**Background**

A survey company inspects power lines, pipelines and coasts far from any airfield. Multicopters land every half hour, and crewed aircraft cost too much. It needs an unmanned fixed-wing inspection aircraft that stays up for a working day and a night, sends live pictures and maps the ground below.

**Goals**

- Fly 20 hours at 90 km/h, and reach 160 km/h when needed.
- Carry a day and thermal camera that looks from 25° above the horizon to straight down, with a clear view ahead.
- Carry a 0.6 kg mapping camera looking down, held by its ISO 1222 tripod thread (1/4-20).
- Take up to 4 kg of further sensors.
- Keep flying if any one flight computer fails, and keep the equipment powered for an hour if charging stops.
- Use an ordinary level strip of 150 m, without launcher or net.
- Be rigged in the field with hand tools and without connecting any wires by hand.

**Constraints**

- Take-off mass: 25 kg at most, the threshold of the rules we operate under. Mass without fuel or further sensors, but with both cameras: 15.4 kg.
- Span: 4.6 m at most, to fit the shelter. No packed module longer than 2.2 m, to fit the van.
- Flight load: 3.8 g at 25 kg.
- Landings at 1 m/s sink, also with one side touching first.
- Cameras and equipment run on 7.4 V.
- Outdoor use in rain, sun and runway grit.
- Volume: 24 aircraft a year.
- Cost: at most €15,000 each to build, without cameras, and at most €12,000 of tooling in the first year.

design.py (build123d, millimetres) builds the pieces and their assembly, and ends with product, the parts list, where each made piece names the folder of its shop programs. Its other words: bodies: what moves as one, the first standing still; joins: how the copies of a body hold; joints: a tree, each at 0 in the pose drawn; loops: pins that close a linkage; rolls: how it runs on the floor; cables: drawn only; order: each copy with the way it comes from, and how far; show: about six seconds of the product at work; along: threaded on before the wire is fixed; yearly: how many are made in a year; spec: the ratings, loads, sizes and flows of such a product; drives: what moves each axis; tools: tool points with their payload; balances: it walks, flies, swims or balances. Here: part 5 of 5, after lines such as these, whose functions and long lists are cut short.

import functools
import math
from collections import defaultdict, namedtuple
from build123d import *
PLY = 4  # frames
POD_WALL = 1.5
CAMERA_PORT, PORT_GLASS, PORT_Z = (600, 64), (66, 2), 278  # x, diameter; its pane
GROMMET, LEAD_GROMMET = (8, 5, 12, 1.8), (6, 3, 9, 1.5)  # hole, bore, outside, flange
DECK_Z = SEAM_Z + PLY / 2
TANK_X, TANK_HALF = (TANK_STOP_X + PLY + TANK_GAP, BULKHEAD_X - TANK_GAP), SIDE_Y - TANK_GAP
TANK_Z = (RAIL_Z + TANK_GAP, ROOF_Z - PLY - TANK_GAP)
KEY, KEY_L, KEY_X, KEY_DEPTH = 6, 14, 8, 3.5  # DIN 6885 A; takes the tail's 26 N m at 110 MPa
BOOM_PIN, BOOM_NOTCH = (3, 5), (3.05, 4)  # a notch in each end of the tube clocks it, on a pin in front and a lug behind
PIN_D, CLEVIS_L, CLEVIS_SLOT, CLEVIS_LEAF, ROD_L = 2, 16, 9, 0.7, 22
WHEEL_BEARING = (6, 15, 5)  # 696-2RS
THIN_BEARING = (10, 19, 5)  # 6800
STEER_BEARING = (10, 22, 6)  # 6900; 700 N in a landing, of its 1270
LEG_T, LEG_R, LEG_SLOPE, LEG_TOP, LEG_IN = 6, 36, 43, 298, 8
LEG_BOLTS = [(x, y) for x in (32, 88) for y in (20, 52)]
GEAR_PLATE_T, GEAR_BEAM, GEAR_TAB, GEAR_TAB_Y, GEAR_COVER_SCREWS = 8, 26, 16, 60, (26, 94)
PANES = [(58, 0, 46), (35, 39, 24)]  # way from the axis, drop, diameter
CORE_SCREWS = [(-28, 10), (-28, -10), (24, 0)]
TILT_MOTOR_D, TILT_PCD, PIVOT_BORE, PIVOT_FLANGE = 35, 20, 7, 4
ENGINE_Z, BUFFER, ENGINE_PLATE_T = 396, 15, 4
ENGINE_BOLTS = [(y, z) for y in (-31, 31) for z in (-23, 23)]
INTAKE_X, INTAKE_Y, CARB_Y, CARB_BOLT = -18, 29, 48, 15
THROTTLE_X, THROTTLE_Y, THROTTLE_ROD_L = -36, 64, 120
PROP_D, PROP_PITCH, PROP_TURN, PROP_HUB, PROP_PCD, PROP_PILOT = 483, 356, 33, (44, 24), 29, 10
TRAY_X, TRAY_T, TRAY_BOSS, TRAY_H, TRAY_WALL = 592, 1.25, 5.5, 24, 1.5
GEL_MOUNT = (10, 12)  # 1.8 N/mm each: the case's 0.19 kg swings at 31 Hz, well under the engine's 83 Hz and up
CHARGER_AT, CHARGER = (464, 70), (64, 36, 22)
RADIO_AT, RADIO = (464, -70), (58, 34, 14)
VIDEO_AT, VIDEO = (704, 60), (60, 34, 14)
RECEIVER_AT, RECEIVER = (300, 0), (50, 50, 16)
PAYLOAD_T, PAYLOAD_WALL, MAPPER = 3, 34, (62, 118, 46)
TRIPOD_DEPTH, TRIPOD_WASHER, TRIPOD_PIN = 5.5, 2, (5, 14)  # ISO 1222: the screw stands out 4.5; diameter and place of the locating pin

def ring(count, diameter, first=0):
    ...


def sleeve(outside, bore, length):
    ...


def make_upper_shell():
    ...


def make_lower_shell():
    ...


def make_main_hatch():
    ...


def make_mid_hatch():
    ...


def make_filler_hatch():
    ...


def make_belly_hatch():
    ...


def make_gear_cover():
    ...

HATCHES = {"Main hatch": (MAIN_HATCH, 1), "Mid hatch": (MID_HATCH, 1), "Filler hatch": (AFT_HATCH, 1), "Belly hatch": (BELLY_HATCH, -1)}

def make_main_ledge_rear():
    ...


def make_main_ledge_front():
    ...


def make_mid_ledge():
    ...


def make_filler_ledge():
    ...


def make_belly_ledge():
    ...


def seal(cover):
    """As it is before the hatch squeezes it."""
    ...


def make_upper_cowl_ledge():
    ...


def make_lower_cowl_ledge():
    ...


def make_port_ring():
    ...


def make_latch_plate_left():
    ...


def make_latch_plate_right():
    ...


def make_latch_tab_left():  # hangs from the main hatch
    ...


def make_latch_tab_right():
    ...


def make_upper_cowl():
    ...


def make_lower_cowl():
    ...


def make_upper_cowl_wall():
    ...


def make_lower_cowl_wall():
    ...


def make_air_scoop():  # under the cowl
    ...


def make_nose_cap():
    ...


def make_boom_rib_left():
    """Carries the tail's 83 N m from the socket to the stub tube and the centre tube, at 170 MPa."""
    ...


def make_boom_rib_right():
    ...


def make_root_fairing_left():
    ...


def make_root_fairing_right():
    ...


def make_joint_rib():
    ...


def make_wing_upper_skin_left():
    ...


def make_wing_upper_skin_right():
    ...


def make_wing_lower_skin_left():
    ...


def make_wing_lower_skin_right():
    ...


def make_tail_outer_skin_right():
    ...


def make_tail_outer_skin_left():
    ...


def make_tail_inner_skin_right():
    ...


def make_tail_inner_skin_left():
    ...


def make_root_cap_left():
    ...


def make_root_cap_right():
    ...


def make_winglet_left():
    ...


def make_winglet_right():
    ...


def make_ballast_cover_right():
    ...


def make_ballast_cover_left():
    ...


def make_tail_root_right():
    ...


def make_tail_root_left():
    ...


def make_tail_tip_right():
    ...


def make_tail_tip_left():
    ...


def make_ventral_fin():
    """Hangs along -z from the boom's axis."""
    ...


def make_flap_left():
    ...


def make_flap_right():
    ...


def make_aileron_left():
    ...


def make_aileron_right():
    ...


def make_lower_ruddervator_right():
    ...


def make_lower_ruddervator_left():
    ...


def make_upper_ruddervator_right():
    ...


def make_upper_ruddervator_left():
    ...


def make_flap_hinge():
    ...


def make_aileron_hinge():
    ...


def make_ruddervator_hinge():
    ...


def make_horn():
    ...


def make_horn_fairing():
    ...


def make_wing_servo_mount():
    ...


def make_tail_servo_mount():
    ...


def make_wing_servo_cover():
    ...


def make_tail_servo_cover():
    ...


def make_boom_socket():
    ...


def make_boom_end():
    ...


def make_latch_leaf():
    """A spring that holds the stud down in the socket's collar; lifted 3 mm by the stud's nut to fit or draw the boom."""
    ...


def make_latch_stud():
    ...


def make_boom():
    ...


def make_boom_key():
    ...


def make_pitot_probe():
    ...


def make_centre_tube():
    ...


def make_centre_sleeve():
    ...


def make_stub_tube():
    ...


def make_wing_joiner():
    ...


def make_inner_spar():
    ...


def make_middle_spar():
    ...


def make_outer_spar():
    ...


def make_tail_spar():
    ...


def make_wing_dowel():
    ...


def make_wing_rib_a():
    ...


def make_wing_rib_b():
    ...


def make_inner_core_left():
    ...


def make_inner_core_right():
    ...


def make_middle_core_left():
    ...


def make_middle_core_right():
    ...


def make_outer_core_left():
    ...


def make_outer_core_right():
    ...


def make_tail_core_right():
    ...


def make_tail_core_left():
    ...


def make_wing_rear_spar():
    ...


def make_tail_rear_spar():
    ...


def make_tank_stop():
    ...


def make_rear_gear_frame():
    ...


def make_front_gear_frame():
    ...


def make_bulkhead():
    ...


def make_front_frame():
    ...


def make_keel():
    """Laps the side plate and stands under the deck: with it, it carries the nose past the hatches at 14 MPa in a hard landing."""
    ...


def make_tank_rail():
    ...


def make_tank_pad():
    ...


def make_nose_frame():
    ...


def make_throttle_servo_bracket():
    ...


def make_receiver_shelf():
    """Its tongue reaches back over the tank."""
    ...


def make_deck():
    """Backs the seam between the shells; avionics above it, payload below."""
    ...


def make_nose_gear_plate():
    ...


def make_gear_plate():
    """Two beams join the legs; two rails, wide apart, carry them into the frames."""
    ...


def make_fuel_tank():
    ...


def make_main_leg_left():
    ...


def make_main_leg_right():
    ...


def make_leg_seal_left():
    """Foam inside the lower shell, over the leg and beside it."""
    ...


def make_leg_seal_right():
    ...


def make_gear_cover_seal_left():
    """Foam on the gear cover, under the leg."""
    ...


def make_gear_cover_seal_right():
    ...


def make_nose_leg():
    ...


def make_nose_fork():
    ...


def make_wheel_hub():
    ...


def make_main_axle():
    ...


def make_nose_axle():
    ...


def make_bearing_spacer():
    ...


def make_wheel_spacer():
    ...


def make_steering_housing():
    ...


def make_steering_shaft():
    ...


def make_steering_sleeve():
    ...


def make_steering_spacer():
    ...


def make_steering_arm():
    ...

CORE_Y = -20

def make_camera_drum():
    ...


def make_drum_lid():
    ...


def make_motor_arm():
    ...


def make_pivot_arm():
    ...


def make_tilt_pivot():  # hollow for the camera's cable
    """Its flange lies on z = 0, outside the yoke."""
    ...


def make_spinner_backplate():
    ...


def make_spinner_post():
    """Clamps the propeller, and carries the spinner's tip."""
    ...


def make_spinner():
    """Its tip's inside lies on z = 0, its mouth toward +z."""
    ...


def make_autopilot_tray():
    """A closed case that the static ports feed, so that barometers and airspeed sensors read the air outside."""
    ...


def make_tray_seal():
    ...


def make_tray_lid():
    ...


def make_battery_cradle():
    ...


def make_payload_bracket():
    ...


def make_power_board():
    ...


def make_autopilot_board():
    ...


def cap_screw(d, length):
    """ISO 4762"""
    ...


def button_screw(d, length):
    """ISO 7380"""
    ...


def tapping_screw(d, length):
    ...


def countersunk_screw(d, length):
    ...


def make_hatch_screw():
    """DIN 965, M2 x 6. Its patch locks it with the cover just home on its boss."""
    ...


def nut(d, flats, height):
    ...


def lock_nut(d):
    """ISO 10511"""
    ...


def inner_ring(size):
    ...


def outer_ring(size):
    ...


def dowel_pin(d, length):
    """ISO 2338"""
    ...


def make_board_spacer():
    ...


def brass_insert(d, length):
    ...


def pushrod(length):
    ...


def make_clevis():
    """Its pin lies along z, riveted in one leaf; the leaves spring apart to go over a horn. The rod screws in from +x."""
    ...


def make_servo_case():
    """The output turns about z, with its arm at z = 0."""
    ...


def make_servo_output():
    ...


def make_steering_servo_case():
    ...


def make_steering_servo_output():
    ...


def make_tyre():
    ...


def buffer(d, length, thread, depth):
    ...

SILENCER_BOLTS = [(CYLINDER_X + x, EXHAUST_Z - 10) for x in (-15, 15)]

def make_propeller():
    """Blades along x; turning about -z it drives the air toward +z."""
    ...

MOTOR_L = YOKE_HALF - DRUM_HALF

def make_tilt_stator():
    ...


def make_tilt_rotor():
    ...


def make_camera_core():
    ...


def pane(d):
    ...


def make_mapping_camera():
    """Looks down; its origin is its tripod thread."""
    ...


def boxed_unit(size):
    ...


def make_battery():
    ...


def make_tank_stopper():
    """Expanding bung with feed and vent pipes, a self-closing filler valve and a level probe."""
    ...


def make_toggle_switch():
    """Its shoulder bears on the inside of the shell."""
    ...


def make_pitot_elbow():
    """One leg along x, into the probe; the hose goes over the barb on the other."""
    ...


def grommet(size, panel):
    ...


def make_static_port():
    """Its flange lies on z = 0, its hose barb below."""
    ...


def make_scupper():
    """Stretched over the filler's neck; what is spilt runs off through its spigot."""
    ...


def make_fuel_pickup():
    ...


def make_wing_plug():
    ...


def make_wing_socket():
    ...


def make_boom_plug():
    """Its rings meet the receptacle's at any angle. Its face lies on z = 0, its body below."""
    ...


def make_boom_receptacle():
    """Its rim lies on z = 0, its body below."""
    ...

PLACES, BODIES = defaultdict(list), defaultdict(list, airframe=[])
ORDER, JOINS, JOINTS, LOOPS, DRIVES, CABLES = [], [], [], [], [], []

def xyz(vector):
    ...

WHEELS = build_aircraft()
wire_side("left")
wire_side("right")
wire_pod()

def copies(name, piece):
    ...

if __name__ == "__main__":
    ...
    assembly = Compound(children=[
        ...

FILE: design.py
        *copies("Throttle servo bracket", make_throttle_servo_bracket()),  # Throttle servo bracket
        *copies("Servo case", make_servo_case()),  # Servo case
        *copies("Servo output", make_servo_output()),  # Servo output
        *copies("Pushrod", pushrod(ROD_L)),  # Pushrod
        *copies("Throttle rod", pushrod(THROTTLE_ROD_L)),  # Throttle rod
        *copies("Clevis", make_clevis()),  # Clevis
        *copies("Tank stop", make_tank_stop()),  # Tank stop
        *copies("Fuel tank", make_fuel_tank()),  # Fuel tank
        *copies("Tank stopper", make_tank_stopper()),  # Tank stopper
        *copies("Fuel pickup", make_fuel_pickup()),  # Fuel pickup
        *copies("Scupper", make_scupper()),  # Scupper
        *copies("Tank pad", make_tank_pad()),  # Tank pad
        *copies("Tank rail", make_tank_rail()),  # Tank rail
        *copies("Keel", make_keel()),  # Keel
        *copies("Rear gear frame", make_rear_gear_frame()),  # Rear gear frame
        *copies("Gear plate", make_gear_plate()),  # Gear plate
        *copies("Front gear frame", make_front_gear_frame()),  # Front gear frame
        *copies("Receiver shelf", make_receiver_shelf()),  # Receiver shelf
        *copies("Satellite receiver", boxed_unit(RECEIVER)),  # Satellite receiver
        *copies("Bulkhead", make_bulkhead()),  # Bulkhead
        *copies("Deck", make_deck()),  # Deck
        *copies("Front frame", make_front_frame()),  # Front frame
        *copies("Nose gear plate", make_nose_gear_plate()),  # Nose gear plate
        *copies("Nose frame", make_nose_frame()),  # Nose frame
        *copies("Motor arm", make_motor_arm()),  # Motor arm
        *copies("Pivot arm", make_pivot_arm()),  # Pivot arm
        *copies("Camera drum", make_camera_drum()),  # Camera drum
        *copies("Tilt stator", make_tilt_stator()),  # Tilt stator
        *copies("Tilt rotor", make_tilt_rotor()),  # Tilt rotor
        *copies("Camera core", make_camera_core()),  # Camera core
        *copies("Day window", pane(PANES[0][2])),  # Day window
        *copies("Thermal window", pane(PANES[1][2])),  # Thermal window
        *copies("Drum lid", make_drum_lid()),  # Drum lid
        *copies("Thin bearing inner ring", inner_ring(THIN_BEARING)),  # Thin bearing inner ring
        *copies("Thin bearing outer ring", outer_ring(THIN_BEARING)),  # Thin bearing outer ring
        *copies("Tilt pivot", make_tilt_pivot()),  # Tilt pivot
        *copies("Nose cap", make_nose_cap()),  # Nose cap
        *copies("Steering housing", make_steering_housing()),  # Steering housing
        *copies("Steering bearing inner ring", inner_ring(STEER_BEARING)),  # Steering bearing inner ring
        *copies("Steering bearing outer ring", outer_ring(STEER_BEARING)),  # Steering bearing outer ring
        *copies("Steering sleeve", make_steering_sleeve()),  # Steering sleeve
        *copies("Steering servo case", make_steering_servo_case()),  # Steering servo case
        *copies("Steering servo output", make_steering_servo_output()),  # Steering servo output
        *copies("Payload bracket", make_payload_bracket()),  # Payload bracket
        *copies("Autopilot tray", make_autopilot_tray()),  # Autopilot tray
        *copies("Tray seal", make_tray_seal()),  # Tray seal
        *copies("Tray lid", make_tray_lid()),  # Tray lid
        *copies("Lead grommet", grommet(LEAD_GROMMET, TRAY_WALL)),  # Lead grommet
        *copies("Gel mount", buffer(*GEL_MOUNT, 3, 4.5)),  # Gel mount
        *copies("Autopilot board", make_autopilot_board()),  # Autopilot board
        *copies("Mapping camera", make_mapping_camera()),  # Mapping camera
        *copies("Board spacer", make_board_spacer()),  # Board spacer
        *copies("Power board", make_power_board()),  # Power board
        *copies("Charger", boxed_unit(CHARGER)),  # Charger
        *copies("Radio", boxed_unit(RADIO)),  # Radio
        *copies("Video link", boxed_unit(VIDEO)),  # Video link
        *copies("Battery", make_battery()),  # Battery
        *copies("Battery cradle", make_battery_cradle()),  # Battery cradle
        *copies("Lower shell", make_lower_shell()),  # Lower shell
        *copies("Belly ledge", make_belly_ledge()),  # Belly ledge
        *copies("Lower cowl ledge", make_lower_cowl_ledge()),  # Lower cowl ledge
        *copies("Static port", make_static_port()),  # Static port
        *copies("Leg seal left", make_leg_seal_left()),  # Leg seal left
        *copies("Leg seal right", make_leg_seal_right()),  # Leg seal right
        *copies("Master switch", make_toggle_switch()),  # Master switch
        *copies("Ignition switch", make_toggle_switch()),  # Ignition switch
        *copies("Grommet", grommet(GROMMET, POD_WALL)),  # Grommet
        *copies("Steering shaft", make_steering_shaft()),  # Steering shaft
        *copies("Steering spacer", make_steering_spacer()),  # Steering spacer
        *copies("Steering arm", make_steering_arm()),  # Steering arm
        *copies("Nose leg", make_nose_leg()),  # Nose leg
        *copies("Nose fork", make_nose_fork()),  # Nose fork
        *copies("Wheel hub", make_wheel_hub()),  # Wheel hub
        *copies("Tyre", make_tyre()),  # Tyre
        *copies("Wheel bearing inner ring", inner_ring(WHEEL_BEARING)),  # Wheel bearing inner ring
        *copies("Wheel bearing outer ring", outer_ring(WHEEL_BEARING)),  # Wheel bearing outer ring
        *copies("Bearing spacer", make_bearing_spacer()),  # Bearing spacer
        *copies("Wheel spacer", make_wheel_spacer()),  # Wheel spacer
        *copies("Nose axle", make_nose_axle()),  # Nose axle
        *copies("Upper shell", make_upper_shell()),  # Upper shell
        *copies("Main ledge rear", make_main_ledge_rear()),  # Main ledge rear
        *copies("Main ledge front", make_main_ledge_front()),  # Main ledge front
        *copies("Mid ledge", make_mid_ledge()),  # Mid ledge
        *copies("Filler ledge", make_filler_ledge()),  # Filler ledge
        *copies("Upper cowl ledge", make_upper_cowl_ledge()),  # Upper cowl ledge
        *copies("Main hatch seal", seal("Main hatch")),  # Main hatch seal
        *copies("Mid hatch seal", seal("Mid hatch")),  # Mid hatch seal
        *copies("Filler hatch seal", seal("Filler hatch")),  # Filler hatch seal
        *copies("Belly hatch seal", seal("Belly hatch")),  # Belly hatch seal
        *copies("Centre sleeve", make_centre_sleeve()),  # Centre sleeve
        *copies("Centre tube", make_centre_tube()),  # Centre tube
        *copies("Main leg left", make_main_leg_left()),  # Main leg left
        *copies("Main axle", make_main_axle()),  # Main axle
        *copies("Main leg right", make_main_leg_right()),  # Main leg right
        *copies("Lower cowl", make_lower_cowl()),  # Lower cowl
        *copies("Upper cowl", make_upper_cowl()),  # Upper cowl
        *copies("Upper cowl wall", make_upper_cowl_wall()),  # Upper cowl wall
        *copies("Lower cowl wall", make_lower_cowl_wall()),  # Lower cowl wall
        *copies("Air scoop", make_air_scoop()),  # Air scoop
        *copies("Stub tube", make_stub_tube()),  # Stub tube
        *copies("Boom socket", make_boom_socket()),  # Boom socket
        *copies("Boom rib left", make_boom_rib_left()),  # Boom rib left
        *copies("Boom rib right", make_boom_rib_right()),  # Boom rib right
        *copies("Boom receptacle", make_boom_receptacle()),  # Boom receptacle
        *copies("Root fairing left", make_root_fairing_left()),  # Root fairing left
        *copies("Joint rib", make_joint_rib()),  # Joint rib
        *copies("Wing socket", make_wing_socket()),  # Wing socket
        *copies("Pitot probe", make_pitot_probe()),  # Pitot probe
        *copies("Pitot elbow", make_pitot_elbow()),  # Pitot elbow
        *copies("Inner spar", make_inner_spar()),  # Inner spar
        *copies("Wing joiner", make_wing_joiner()),  # Wing joiner
        *copies("Middle spar", make_middle_spar()),  # Middle spar
        *copies("Outer spar", make_outer_spar()),  # Outer spar
        *copies("Root cap left", make_root_cap_left()),  # Root cap left
        *copies("Wing dowel", make_wing_dowel()),  # Wing dowel
        *copies("Wing plug", make_wing_plug()),  # Wing plug
        *copies("Wing rib A", make_wing_rib_a()),  # Wing rib A
        *copies("Wing rib B", make_wing_rib_b()),  # Wing rib B
        *copies("Inner core left", make_inner_core_left()),  # Inner core left
        *copies("Middle core left", make_middle_core_left()),  # Middle core left
        *copies("Outer core left", make_outer_core_left()),  # Outer core left
        *copies("Tail core left", make_tail_core_left()),  # Tail core left
        *copies("Inner core right", make_inner_core_right()),  # Inner core right
        *copies("Middle core right", make_middle_core_right()),  # Middle core right
        *copies("Outer core right", make_outer_core_right()),  # Outer core right
        *copies("Tail core right", make_tail_core_right()),  # Tail core right
        *copies("Wing rear spar", make_wing_rear_spar()),  # Wing rear spar
        *copies("Wing lower skin left", make_wing_lower_skin_left()),  # Wing lower skin left
        *copies("Wing servo mount", make_wing_servo_mount()),  # Wing servo mount
        *copies("Flap left", make_flap_left()),  # Flap left
        *copies("Horn", make_horn()),  # Horn
        *copies("Flap hinge", make_flap_hinge()),  # Flap hinge
        *copies("Aileron left", make_aileron_left()),  # Aileron left
        *copies("Aileron hinge", make_aileron_hinge()),  # Aileron hinge
        *copies("Wing servo cover", make_wing_servo_cover()),  # Wing servo cover
        *copies("Winglet left", make_winglet_left()),  # Winglet left
        *copies("Wing upper skin left", make_wing_upper_skin_left()),  # Wing upper skin left
        *copies("Horn fairing", make_horn_fairing()),  # Horn fairing
        *copies("Tail root left", make_tail_root_left()),  # Tail root left
        *copies("Tail spar", make_tail_spar()),  # Tail spar
        *copies("Tail inner skin left", make_tail_inner_skin_left()),  # Tail inner skin left
        *copies("Tail servo mount", make_tail_servo_mount()),  # Tail servo mount
        *copies("Tail rear spar", make_tail_rear_spar()),  # Tail rear spar
        *copies("Lower ruddervator left", make_lower_ruddervator_left()),  # Lower ruddervator left
        *copies("Ruddervator hinge", make_ruddervator_hinge()),  # Ruddervator hinge
        *copies("Upper ruddervator left", make_upper_ruddervator_left()),  # Upper ruddervator left
        *copies("Tail servo cover", make_tail_servo_cover()),  # Tail servo cover
        *copies("Tail tip left", make_tail_tip_left()),  # Tail tip left
        *copies("Tail outer skin left", make_tail_outer_skin_left()),  # Tail outer skin left
        *copies("Ventral fin", make_ventral_fin()),  # Ventral fin
        *copies("Boom", make_boom()),  # Boom
        *copies("Boom end", make_boom_end()),  # Boom end
        *copies("Boom key", make_boom_key()),  # Boom key
        *copies("Boom pin", dowel_pin(*BOOM_PIN)),  # Boom pin
        *copies("Boom plug", make_boom_plug()),  # Boom plug
        *copies("Latch leaf", make_latch_leaf()),  # Latch leaf
        *copies("Latch stud", make_latch_stud()),  # Latch stud
        *copies("Root fairing right", make_root_fairing_right()),  # Root fairing right
        *copies("Root cap right", make_root_cap_right()),  # Root cap right
        *copies("Wing lower skin right", make_wing_lower_skin_right()),  # Wing lower skin right
        *copies("Flap right", make_flap_right()),  # Flap right
        *copies("Aileron right", make_aileron_right()),  # Aileron right
        *copies("Winglet right", make_winglet_right()),  # Winglet right
        *copies("Wing upper skin right", make_wing_upper_skin_right()),  # Wing upper skin right
        *copies("Tail root right", make_tail_root_right()),  # Tail root right
        *copies("Tail inner skin right", make_tail_inner_skin_right()),  # Tail inner skin right
        *copies("Lower ruddervator right", make_lower_ruddervator_right()),  # Lower ruddervator right
        *copies("Upper ruddervator right", make_upper_ruddervator_right()),  # Upper ruddervator right
        *copies("Tail tip right", make_tail_tip_right()),  # Tail tip right
        *copies("Tail outer skin right", make_tail_outer_skin_right()),  # Tail outer skin right
        *copies("Ballast cover left", make_ballast_cover_left()),  # Ballast cover left
        *copies("Ballast cover right", make_ballast_cover_right()),  # Ballast cover right
        *copies("Spinner backplate", make_spinner_backplate()),  # Spinner backplate
        *copies("Propeller", make_propeller()),  # Propeller
        *copies("Spinner post", make_spinner_post()),  # Spinner post
        *copies("Spinner", make_spinner()),  # Spinner
        *copies("Main hatch", make_main_hatch()),  # Main hatch
        *copies("Latch tab left", make_latch_tab_left()),  # Latch tab left
        *copies("Latch plate left", make_latch_plate_left()),  # Latch plate left
        *copies("Latch tab right", make_latch_tab_right()),  # Latch tab right
        *copies("Latch plate right", make_latch_plate_right()),  # Latch plate right
        *copies("Mid hatch", make_mid_hatch()),  # Mid hatch
        *copies("Filler hatch", make_filler_hatch()),  # Filler hatch
        *copies("Belly hatch", make_belly_hatch()),  # Belly hatch
        *copies("Port ring", make_port_ring()),  # Port ring
        *copies("Port glass", pane(PORT_GLASS[0])),  # Port glass
        *copies("Gear cover", make_gear_cover()),  # Gear cover
        *copies("Gear cover seal left", make_gear_cover_seal_left()),  # Gear cover seal left
        *copies("Gear cover seal right", make_gear_cover_seal_right()),  # Gear cover seal right
        *copies("Button screw M3x12", button_screw(3, 12)),  # Button screw M3x12
        *copies("Button screw M3x12, nylon patch", button_screw(3, 12)),  # Button screw M3x12, nylon patch
        *copies("Button screw M3x16", button_screw(3, 16)),  # Button screw M3x16
        *copies("Button screw M3x16, nylon patch", button_screw(3, 16)),  # Button screw M3x16, nylon patch
        *copies("Button screw M3x20, nylon patch", button_screw(3, 20)),  # Button screw M3x20, nylon patch
        *copies("Button screw M3x5, thread lock", button_screw(3, 5)),  # Button screw M3x5, thread lock
        *copies("Button screw M3x6, nylon patch", button_screw(3, 6)),  # Button screw M3x6, nylon patch
        *copies("Button screw M3x8, nylon patch", button_screw(3, 8)),  # Button screw M3x8, nylon patch
        *copies("Button screw M4x10, thread lock", button_screw(4, 10)),  # Button screw M4x10, thread lock
        *copies("Cap screw M2.5x6, nylon patch", cap_screw(2.5, 6)),  # Cap screw M2.5x6, nylon patch
        *copies("Cap screw M2.5x6, thread lock", cap_screw(2.5, 6)),  # Cap screw M2.5x6, thread lock
        *copies("Cap screw M2.5x8, thread lock", cap_screw(2.5, 8)),  # Cap screw M2.5x8, thread lock
        *copies("Cap screw M4x12, thread lock", cap_screw(4, 12)),  # Cap screw M4x12, thread lock
        *copies("Cap screw M4x14", cap_screw(4, 14)),  # Cap screw M4x14
        *copies("Cap screw M4x14, thread lock", cap_screw(4, 14)),  # Cap screw M4x14, thread lock
        *copies("Cap screw M4x16", cap_screw(4, 16)),  # Cap screw M4x16
        *copies("Cap screw M4x20, nylon patch", cap_screw(4, 20)),  # Cap screw M4x20, nylon patch
        *copies("Cap screw M4x40, thread lock", cap_screw(4, 40)),  # Cap screw M4x40, thread lock
        *copies("Cap screw M4x8, thread lock", cap_screw(4, 8)),  # Cap screw M4x8, thread lock
        *copies("Cap screw M5x12, thread lock", cap_screw(5, 12)),  # Cap screw M5x12, thread lock
        *copies("Cap screw M5x14, thread lock", cap_screw(5, 14)),  # Cap screw M5x14, thread lock
        *copies("Countersunk screw 3x10", countersunk_screw(3, 10)),  # Countersunk screw 3x10
        *copies("Hatch screw", make_hatch_screw()),  # Hatch screw
        *copies("Insert M2", brass_insert(2, 4)),  # Insert M2
        *copies("Insert M3", brass_insert(3, 5)),  # Insert M3
        *copies("Wood insert M3", brass_insert(3, 5)),  # Wood insert M3
        *copies("Jam nut M2.5", nut(2.5, 5, 2)),  # Jam nut M2.5
        *copies("Lock nut M3", lock_nut(3)),  # Lock nut M3
        *copies("Lock nut M4", lock_nut(4)),  # Lock nut M4
        *copies("Lock nut M6", lock_nut(6)),  # Lock nut M6
        *copies("Switch nut", nut(6, 10, 3)),  # Switch nut
        *copies("Tapping screw 2.2x6.5", tapping_screw(2.2, 6.5)),  # Tapping screw 2.2x6.5
        *copies("Tapping screw 2.2x8", tapping_screw(2.2, 8)),  # Tapping screw 2.2x8
        *copies("Tapping screw 2.9x13", tapping_screw(2.9, 13)),  # Tapping screw 2.9x13
        *copies("Tapping screw 2.9x6.5", tapping_screw(2.9, 6.5)),  # Tapping screw 2.9x6.5
        *copies("Tapping screw 2.9x9.5", tapping_screw(2.9, 9.5)),  # Tapping screw 2.9x9.5
        *copies("Tripod screw", cap_screw(6.35, 9.5)),  # Tripod screw
        *copies("Tripod washer", sleeve(14, 6.6, TRIPOD_WASHER)),  # Tripod washer
        *copies("Tripod pin", dowel_pin(TRIPOD_PIN[0], 2 * PAYLOAD_T)),  # Tripod pin
        *copies("Washer M3", sleeve(7, 3.2, 0.5)),  # Washer M3
        *copies("Washer M4", sleeve(9, 4.3, 0.8)),  # Washer M4
    ])


# ---------------------------------------------------------------- the product

RED, DARK, BLACK = "#d0101a paint", "#23282c paint", "black plastic"


def made(material, finish, *names, **more):
    return {name: {"folder": name.lower().replace(" ", "_"), "material": material, "finish": finish, **more} for name in names}


def both(*names):
    return [f"{name} {hand}" for name in names for hand in ("left", "right")]


def bought(name, material, finish, grams, *threads, **more):
    return {"bought": name, "material": material, "finish": finish, "grams": grams, **({"threads": list(threads)} if threads else {}), **more}


def thread(d, start, end, male=False, pitch=None):
    return {"male": male, "d": d, "pitch": pitch or {2: 0.4, 2.5: 0.45, 3: 0.5, 4: 0.7, 5: 0.8}[d], "from": xyz(start), "to": xyz(end)}


def tapped(material, finish, name, *threads):
    return made(material, finish, name, threads=list(threads))


def standard(name):
    """The catalogue's word for a fastener."""
    kind, size = name.split(",")[0].rsplit(" ", 1)
    return {"bought": {"Cap screw": "ISO4762", "Button screw": "ISO7380", "Tapping screw": "TAPPING", "Countersunk screw": "WOOD",
                       "Lock nut": "ISO10511", "Washer": "ISO7089"}[kind] + " " + size}


FASTENERS = [name for name in PLACES if name.startswith(("Cap screw", "Button screw", "Tapping screw", "Countersunk screw", "Lock nut", "Washer"))]
ALLOY, STRONG_ALLOY, SHEET_ALLOY = "aluminium 6061-T6", "aluminium 7075-T6", "aluminium 5052-H32"
ENGINE = "two-stroke petrol aero motor 30 cc 2.3 kW 8500 rpm with 80 W generator and Hall sensor"
WING_SERVO = "flat digital servo 10 mm 7.4 V 1.1 N m, steel gears, magnetic encoder, plug-in lead"

NOSE_SERVO = "standard digital servo 7.4 V 3 N m, steel gears, magnetic encoder"
TILT_MOTOR = "gimbal servo motor 2804 7.4 V 0.06 N m with driver and magnetic encoder"
WHEEL_BEARING_TYPE = {"bought": "BEARING 696", "seals": "2RS"}
CARBURETTOR = "pump carburettor 12 mm with elbow, air filter and throttle lever"

PIECES = {
    **made("PC", RED, "Upper shell", "Lower shell", "Main hatch", "Mid hatch", "Filler hatch", "Belly hatch",
           *both("Wing upper skin", "Wing lower skin"), "Wing servo cover"),
    **made("PPSU", "#d0101a plastic", "Upper cowl", "Lower cowl", "Upper cowl wall", "Lower cowl wall"),  # red sheet; bears petrol and 200 C
    **made("PC", "clear", "Tray lid"),
    **made("PC", DARK, *both("Tail outer skin", "Tail inner skin"), "Tail servo cover"),
    **made("ASA", RED, "Nose cap", "Gear cover", "Air scoop", *both("Root fairing", "Root cap", "Winglet"), "Horn fairing"),
    **made("ASA", DARK, *both("Tail root", "Tail tip", "Ballast cover"), "Ventral fin"),
    **made("ASA", BLACK, *both("Latch plate", "Latch tab"), "Camera drum", "Drum lid", "Wing servo mount", "Tail servo mount", "Autopilot tray",
           "Battery cradle", "Throttle servo bracket", "Main ledge rear", "Main ledge front", "Mid ledge", "Filler ledge", "Belly ledge", "Upper cowl ledge",
           "Lower cowl ledge", "Port ring"),
    **made("foam", "black rubber", "Tray seal", *both("Leg seal", "Gear cover seal")),
    **made("spruce", RED, *both("Flap", "Aileron")),
    **made("spruce", DARK, *both("Lower ruddervator", "Upper ruddervator")),
    **made("fabric", "red fabric", "Flap hinge", "Aileron hinge"),
    **made("fabric", "black fabric", "Ruddervator hinge"),
    **made("plywood", "plywood", "Side plate", "Engine shelf", "Firewall", "Tank stop", "Rear gear frame", "Front gear frame", "Receiver shelf", "Bulkhead",
           "Deck", "Front frame", "Nose gear plate", "Nose frame", "Keel", "Tank rail", "Wing rib A", "Wing rib B", "Wing rear spar", "Tail rear spar"),
    **made("foam", "white plastic", *both("Inner core", "Middle core", "Outer core", "Tail core")),
    **made(STRONG_ALLOY, "aluminium", "Centre tube", "Centre sleeve", "Stub tube", "Inner spar", "Middle spar", "Outer spar", "Tail spar", *both("Boom rib")),
    **made(STRONG_ALLOY, "anodised aluminium", "Wing joiner"),
    **made(STRONG_ALLOY, "polished aluminium", *both("Main leg")),
    **made(ALLOY, "aluminium", "Joint rib", "Pitot probe", "Wheel hub", "Wheel spacer", "Bearing spacer", "Steering sleeve", "Steering spacer", "Steering arm", "Horn",
           "Engine plate", "Spinner backplate"),
    **made(STRONG_ALLOY, "black anodised aluminium", "Boom socket"),
    **made(SHEET_ALLOY, "aluminium", *both("Cooling baffle"), "Payload bracket", "Motor arm", "Pivot arm"),
    **made("aluminium 1050-H14", "polished aluminium", "Spinner"),
    **made("alloy steel 42CrMo4", "chrome", "Nose leg"),
    **made("stainless spring steel 301", "stainless steel", "Latch leaf", flexible=True),
    **made("stainless steel 304", "stainless steel", "Fire shield"),
    **made("acetal (POM)", BLACK, "Tilt pivot"),
    **made("HDPE", "white plastic", "Fuel tank"),
    **made("FR4", "green", "Power board", "Autopilot board"),
    **tapped(STRONG_ALLOY, "aluminium", "Gear plate", *[thread(5, (x, s * y, LEG_TOP), (x, s * y, LEG_TOP + GEAR_PLATE_T)) for x, y in LEG_BOLTS for s in (-1, 1)],
             *[thread(4, (x, 0, LEG_TOP), (x, 0, LEG_TOP + GEAR_PLATE_T)) for x in GEAR_COVER_SCREWS]),
    **made(ALLOY, "aluminium", "Steering housing", "Spinner post", "Snubber"),
    **made(STRONG_ALLOY, DARK, "Boom end"),
    **made(STRONG_ALLOY, "polished aluminium", "Nose fork", "Steering shaft"),
    **made("stainless steel 303", "stainless steel", "Wing dowel", "Latch stud"),
    **made("alloy steel 42CrMo4", "zinc steel", "Main axle", "Nose axle"),

    "Engine": bought(ENGINE, "aluminium", "aluminium", 760, *[thread(5, (0, y, z), (-9, y, z)) for y, z in ENGINE_BOLTS],
                     *[thread(4, (INTAKE_X, INTAKE_Y, z), (INTAKE_X, INTAKE_Y - 10, z)) for z in (-CARB_BOLT, CARB_BOLT)],
                     *[thread(5, (x, -31, z), (x, -21, z)) for x, z in SILENCER_BOLTS]),
    "Generator stator": bought(ENGINE, "copper", "copper", 110),
    "Crankshaft": bought(ENGINE, "steel", "steel", 290, *[thread(4, (x, y, 0), (x, y, -11)) for x, y in ring(4, PROP_PCD, 45)]),
    "Carburettor": bought(CARBURETTOR, "aluminium", "aluminium", 115),
    "Throttle shaft": bought(CARBURETTOR, "brass", "brass", 4),
    "Silencer": bought("silencer for a 30 cc two-stroke", "aluminium", "aluminium", 110),
    "Ignition module": bought("capacitor discharge ignition 7.4 V 0.6 A with shielded plug lead", "aluminium", "aluminium", 110),
    **{name: bought("toggle switch 6 mm bush 28 V 3 A", "steel", "chrome", 5, thread(6, (0, 0, -POD_WALL), (0, 0, 6 - POD_WALL), True, 0.75))
       for name in ("Ignition switch", "Master switch")},
    "Header tank": bought("header tank 70 ml with filter, air bleed and low-fuel sensor", "HDPE", "white plastic", 35),
    "Tank stopper": bought("petrol-proof tank bung with feed, vent, self-closing filler valve and level probe", "rubber FKM", "black rubber", 45),
    "Fuel pickup": bought("weighted felt pickup for 3 mm hose, which passes no air while it is wet", "brass", "brass", 8),
    "Scupper": bought("overflow collar with drain spigot for a 44 mm filler neck", "rubber NBR", "black rubber", 9),
    "Tank pad": bought("self-adhesive closed-cell NBR foam pad 40 x 20 x 5", "foam", "black rubber", 0.5),
    **{f"{cover} seal": bought("self-adhesive closed-cell EPDM foam tape 4 x 1", "foam", "black rubber", 1) for cover in HATCHES},
    "Grommet": bought("rubber grommet for an 8 mm hole, 8 x 5, 1.5 mm panel", "rubber NBR", "black rubber", 0.5),
    "Firewall grommet": bought("fire-resistant rubber grommet for an 8 mm hole, 8 x 5, 6.3 mm panel", "rubber FKM", "black rubber", 1),
    "Lead grommet": bought("rubber grommet for a 6 mm hole, 6 x 3, 1.5 mm panel", "rubber", "black rubber", 0.2),
    "Static port": bought("bond-on static port with a barb for 2 mm air hose", "brass", "brass", 0.8),
    "Pitot elbow": bought("brass tube elbow 1.9 x 0.25 with a barb for 2 mm air hose", "brass", "brass", 0.2),
    "Propeller": bought("carbon pusher propeller 19 x 14 inch", "carbon fibre", DARK, 105),
    "Rubber mount": bought("petrol-proof anti-vibration mount 15 x 15 M4, tapped 6 deep at both ends", "rubber NBR", "black rubber", 7,
                           thread(4, (0, 0, 0), (0, 0, 6)), thread(4, (0, 0, BUFFER), (0, 0, BUFFER - 6))),
    "Gel mount": bought("silicone gel mount 10 x 12 M3, 1.8 N/mm, tapped 4.5 deep at both ends", "silicone", "white rubber", 2,
                        thread(3, (0, 0, 0), (0, 0, 4.5)), thread(3, (0, 0, GEL_MOUNT[1]), (0, 0, GEL_MOUNT[1] - 4.5))),
    "Boom": bought("roll-wrapped carbon tube 28 x 26, cut to length and notched", "carbon fibre", DARK, 98),
    "Servo case": bought(WING_SERVO, "aluminium", "black anodised aluminium", 25),
    "Servo output": bought(WING_SERVO, "steel", "steel", 2),
    "Steering servo case": bought(NOSE_SERVO, "aluminium", "black anodised aluminium", 57),
    "Steering servo output": bought(NOSE_SERVO, "steel", "steel", 3),
    "Clevis": bought("sprung clip-on clevis M2.5 with a 2 mm pin", "spring steel", "zinc steel", 1, thread(2.5, (CLEVIS_L, 0, 0), (CLEVIS_SLOT, 0, 0)), flexible=True),
    "Boom key": bought(f"parallel key DIN 6885 A {KEY} x {KEY} x {KEY_L}", "steel", "steel", 3.6),
    "Boom pin": {"bought": f"ISO2338 {BOOM_PIN[0]}x{BOOM_PIN[1]}"},
    "Pushrod": {"bought": f"ROD M2.5x{ROD_L}"},
    "Throttle rod": {"bought": f"ROD M2.5x{THROTTLE_ROD_L}"},
    "Tyre": bought("foam-filled rubber tyre 104 x 34", "rubber", "black rubber", 70),
    "Wheel bearing inner ring": WHEEL_BEARING_TYPE,  # sealed, 2RS
    "Wheel bearing outer ring": WHEEL_BEARING_TYPE,  # sealed, 2RS: its face lies open to the runway's grit
    **{f"Thin bearing {part} ring": {"bought": "BEARING 6800"} for part in ("inner", "outer")},
    **{f"Steering bearing {part} ring": {"bought": "BEARING 6900", "seals": "2RS"} for part in ("inner", "outer")},
    "Tilt stator": bought(TILT_MOTOR, "aluminium", "black anodised aluminium", 26, *[thread(2.5, (x, y, 0), (x, y, 4)) for x, y in ring(4, TILT_PCD, 45)]),
    "Tilt rotor": bought(TILT_MOTOR, "steel", "blackened steel", 16, *[thread(2.5, (x, y, MOTOR_L), (x, y, MOTOR_L - 4)) for x, y in ring(4, TILT_PCD, 45)]),
    "Camera core": bought("day and thermal camera module 7.4 V 3 W with Ethernet video output", "aluminium", BLACK, 190,
                          *[thread(3, (x, CORE_Y, z), (x, CORE_Y + 8, z)) for x, z in CORE_SCREWS]),
    "Day window": bought("optical glass window 46 x 2", "glass", "clear", 7),
    "Thermal window": bought("germanium window 24 x 2", "glass", "dark grey glass", 5),
    "Port glass": bought("optical glass window 66 x 2", "glass", "clear", 17),
    "Tripod washer": bought("washer 6.6 x 14 x 2", "steel", "zinc steel", 2),
    "Tripod pin": {"bought": f"ISO2338 {TRIPOD_PIN[0]}x{2 * PAYLOAD_T}"},
    "Mapping camera": bought("mapping camera 42 megapixel with 35 mm lens, 7.4 V 5 W", "aluminium", BLACK, 620,
                             thread(6.35, (0, 0, 0), (-TRIPOD_DEPTH, 0, 0), pitch=1.27)),
    "Tripod screw": bought("socket screw 1/4-20 x 3/8 with nylon patch", "steel", "zinc steel", 5, thread(6.35, (0, 0, 0), (0, 0, -9.5), True, 1.27)),
    "Battery": bought("lithium-ion pack 7.4 V 14 Ah with protection board and thermistor", "lithium cells", "blue plastic", 420),
    "Charger": bought("generator rectifier and charger 8.4 V 80 W", "aluminium", "aluminium", 85),
    "Radio": bought("telemetry radio 5 V 1 W with dipole", "ABS", BLACK, 40),
    "Video link": bought("Ethernet video transmitter and recorder 7.4 V 7 W, 10 Mbit/s, with dipoles", "aluminium", "black anodised aluminium", 60),
    "Satellite receiver": bought("satellite receiver with compass and patch aerial 5 V", "ABS", BLACK, 45),
    "Wing plug": bought("six-pin wing plug 10 A", "PA6", "green plastic", 3),
    "Wing socket": bought("six-pin wing socket 10 A", "PA6", "green plastic", 3),
    "Boom plug": bought("five-pole concentric plug 5 A", "PA6", BLACK, 3),
    "Boom receptacle": bought("five-pole concentric receptacle 5 A", "PA6", BLACK, 2),
    "Board spacer": bought("round spacer M3 x 5, bore 3.2, outside 6, nylon", "PA6", "white plastic", 0.15),
    "Hatch screw": bought("countersunk screw DIN 965 M2 x 6, A2, with nylon patch", "stainless steel", "stainless steel", 0.15,
                          thread(2, (0, 0, -1), (0, 0, -6), True)),
    "Insert M2": {"bought": "INSERT M2x4"},
    "Insert M3": {"bought": "INSERT M3x5"},
    "Wood insert M3": bought("barbed press-in insert for wood M3 x 5, brass", "brass", "brass", 0.25, thread(3, (0, 0, 0), (0, 0, -5))),
    "Jam nut M2.5": {"bought": "ISO4032 M2.5"},
    "Switch nut": {"bought": "ISO4035 M6x0.75"},
    **{name: standard(name) for name in FASTENERS},
}

SURFACES = [f"{hand} {name}" for hand in ("left", "right") for name in ("lower ruddervator", "upper ruddervator")]

product = {
    "name": "S-410 fixed-wing inspection drone",
    "yearly": 24,
    "pieces": PIECES,
    "bodies": dict(BODIES),
    # Glue is epoxy, on bare faces; a wing's dowels and plug are bonded with the wing pushed home, which lines them up.
    "joins": JOINS,
    "joints": JOINTS,
    "loops": LOOPS,
    "drives": DRIVES,  # at the joint, after the linkage; a servo is named by its stall torque
    "rolls": {"along": [1, 0, 0], "wheels": WHEELS},
    "balances": True,
    # It balances at x = 86, and at 96 with the tank full. Each further kg at the bracket takes 0.46 kg of tungsten shot in the tails' bays, which hold 1.85
    "tools": [{"on": "Payload bracket-1", "at": [CAMERA_PORT[0], 0, DECK_Z - PLY - PAYLOAD_T], "payload_kg": 4},
              {"on": "Fuel tank-1", "at": [sum(TANK_X) / 2, 0, sum(TANK_Z) / 2], "payload_kg": 7}],
    # Supply: 7.4 V 14 Ah pack, kept full by the engine's generator through the charger (8.4 V, 80 W); both plug into the power board (12 A).
    # A 15 A fuse and a transistor lead to the bus; the master switch under the belly turns that off, and with it every drive and the ignition.
    # Rails at 7.4 V, each behind a resettable fuse of its own:
    #   each flap and aileron servo, 2.6 A: through the six-pin plug in the joint rib
    #   each ruddervator servo, 2.6 A: through the five-pole plug in the boom's end
    #   throttle servo, 2.6 A, and steering servo, 4 A: a three-core lead each
    #   tilt motor, 1.1 A; camera core, 1.1 A, through the hollow pivot; mapping camera, 1.5 A; video link, 2 A, with an Ethernet lead from the core
    #   ignition, 1.1 A: through the ignition switch and a transistor that the voter holds on; the Hall sensor's pulses come back
    #   each autopilot and the voter, 0.5 A: through a regulator of its own
    # 5 V from a step-down converter: radio 0.5 A, satellite receiver 0.35 A, fuel probe and low-fuel sensor 0.05 A each.
    # Servos and tilt motor have their drivers and encoders inside; the voter on the power board gives each its pulse,
    # through 1k where it passes a wing's or a boom's plug. The fuel probe's signal comes in through a divider.
    # Each pitot probe feeds the autopilot on its side; the middle one takes their airspeed from the bus. Both static ports feed their case.
    "cables": CABLES,
    # Leads and hoses are laid before the skins and shells close over them, and the tank stays in for good; only the pieces are listed
    "order": ORDER,
    "show": [{"move": {"propeller": 720, "throttle": 30, "left flap": 35, "right flap": 35, "camera tilt": 100}, "seconds": 1.5},
             {"move": {"propeller": 1440, "left aileron": -20, "right aileron": 15, **{name: 25 for name in SURFACES}, "nose steering": 25}, "seconds": 1.5},
             {"move": {"propeller": 2160, "left aileron": 15, "right aileron": -20, **{name: -25 for name in SURFACES}, "nose steering": 0}, "seconds": 1.5},
             {"move": {"propeller": 3600, "roll": 600, "camera tilt": 0}, "seconds": 1.5}],
    # The 20 hours are on a tank of fuel, not on the pack alone
    "spec": {"grams": 15400, "size": [None, 4100, None], "run_hours": 20, "volts": 7.4},
}
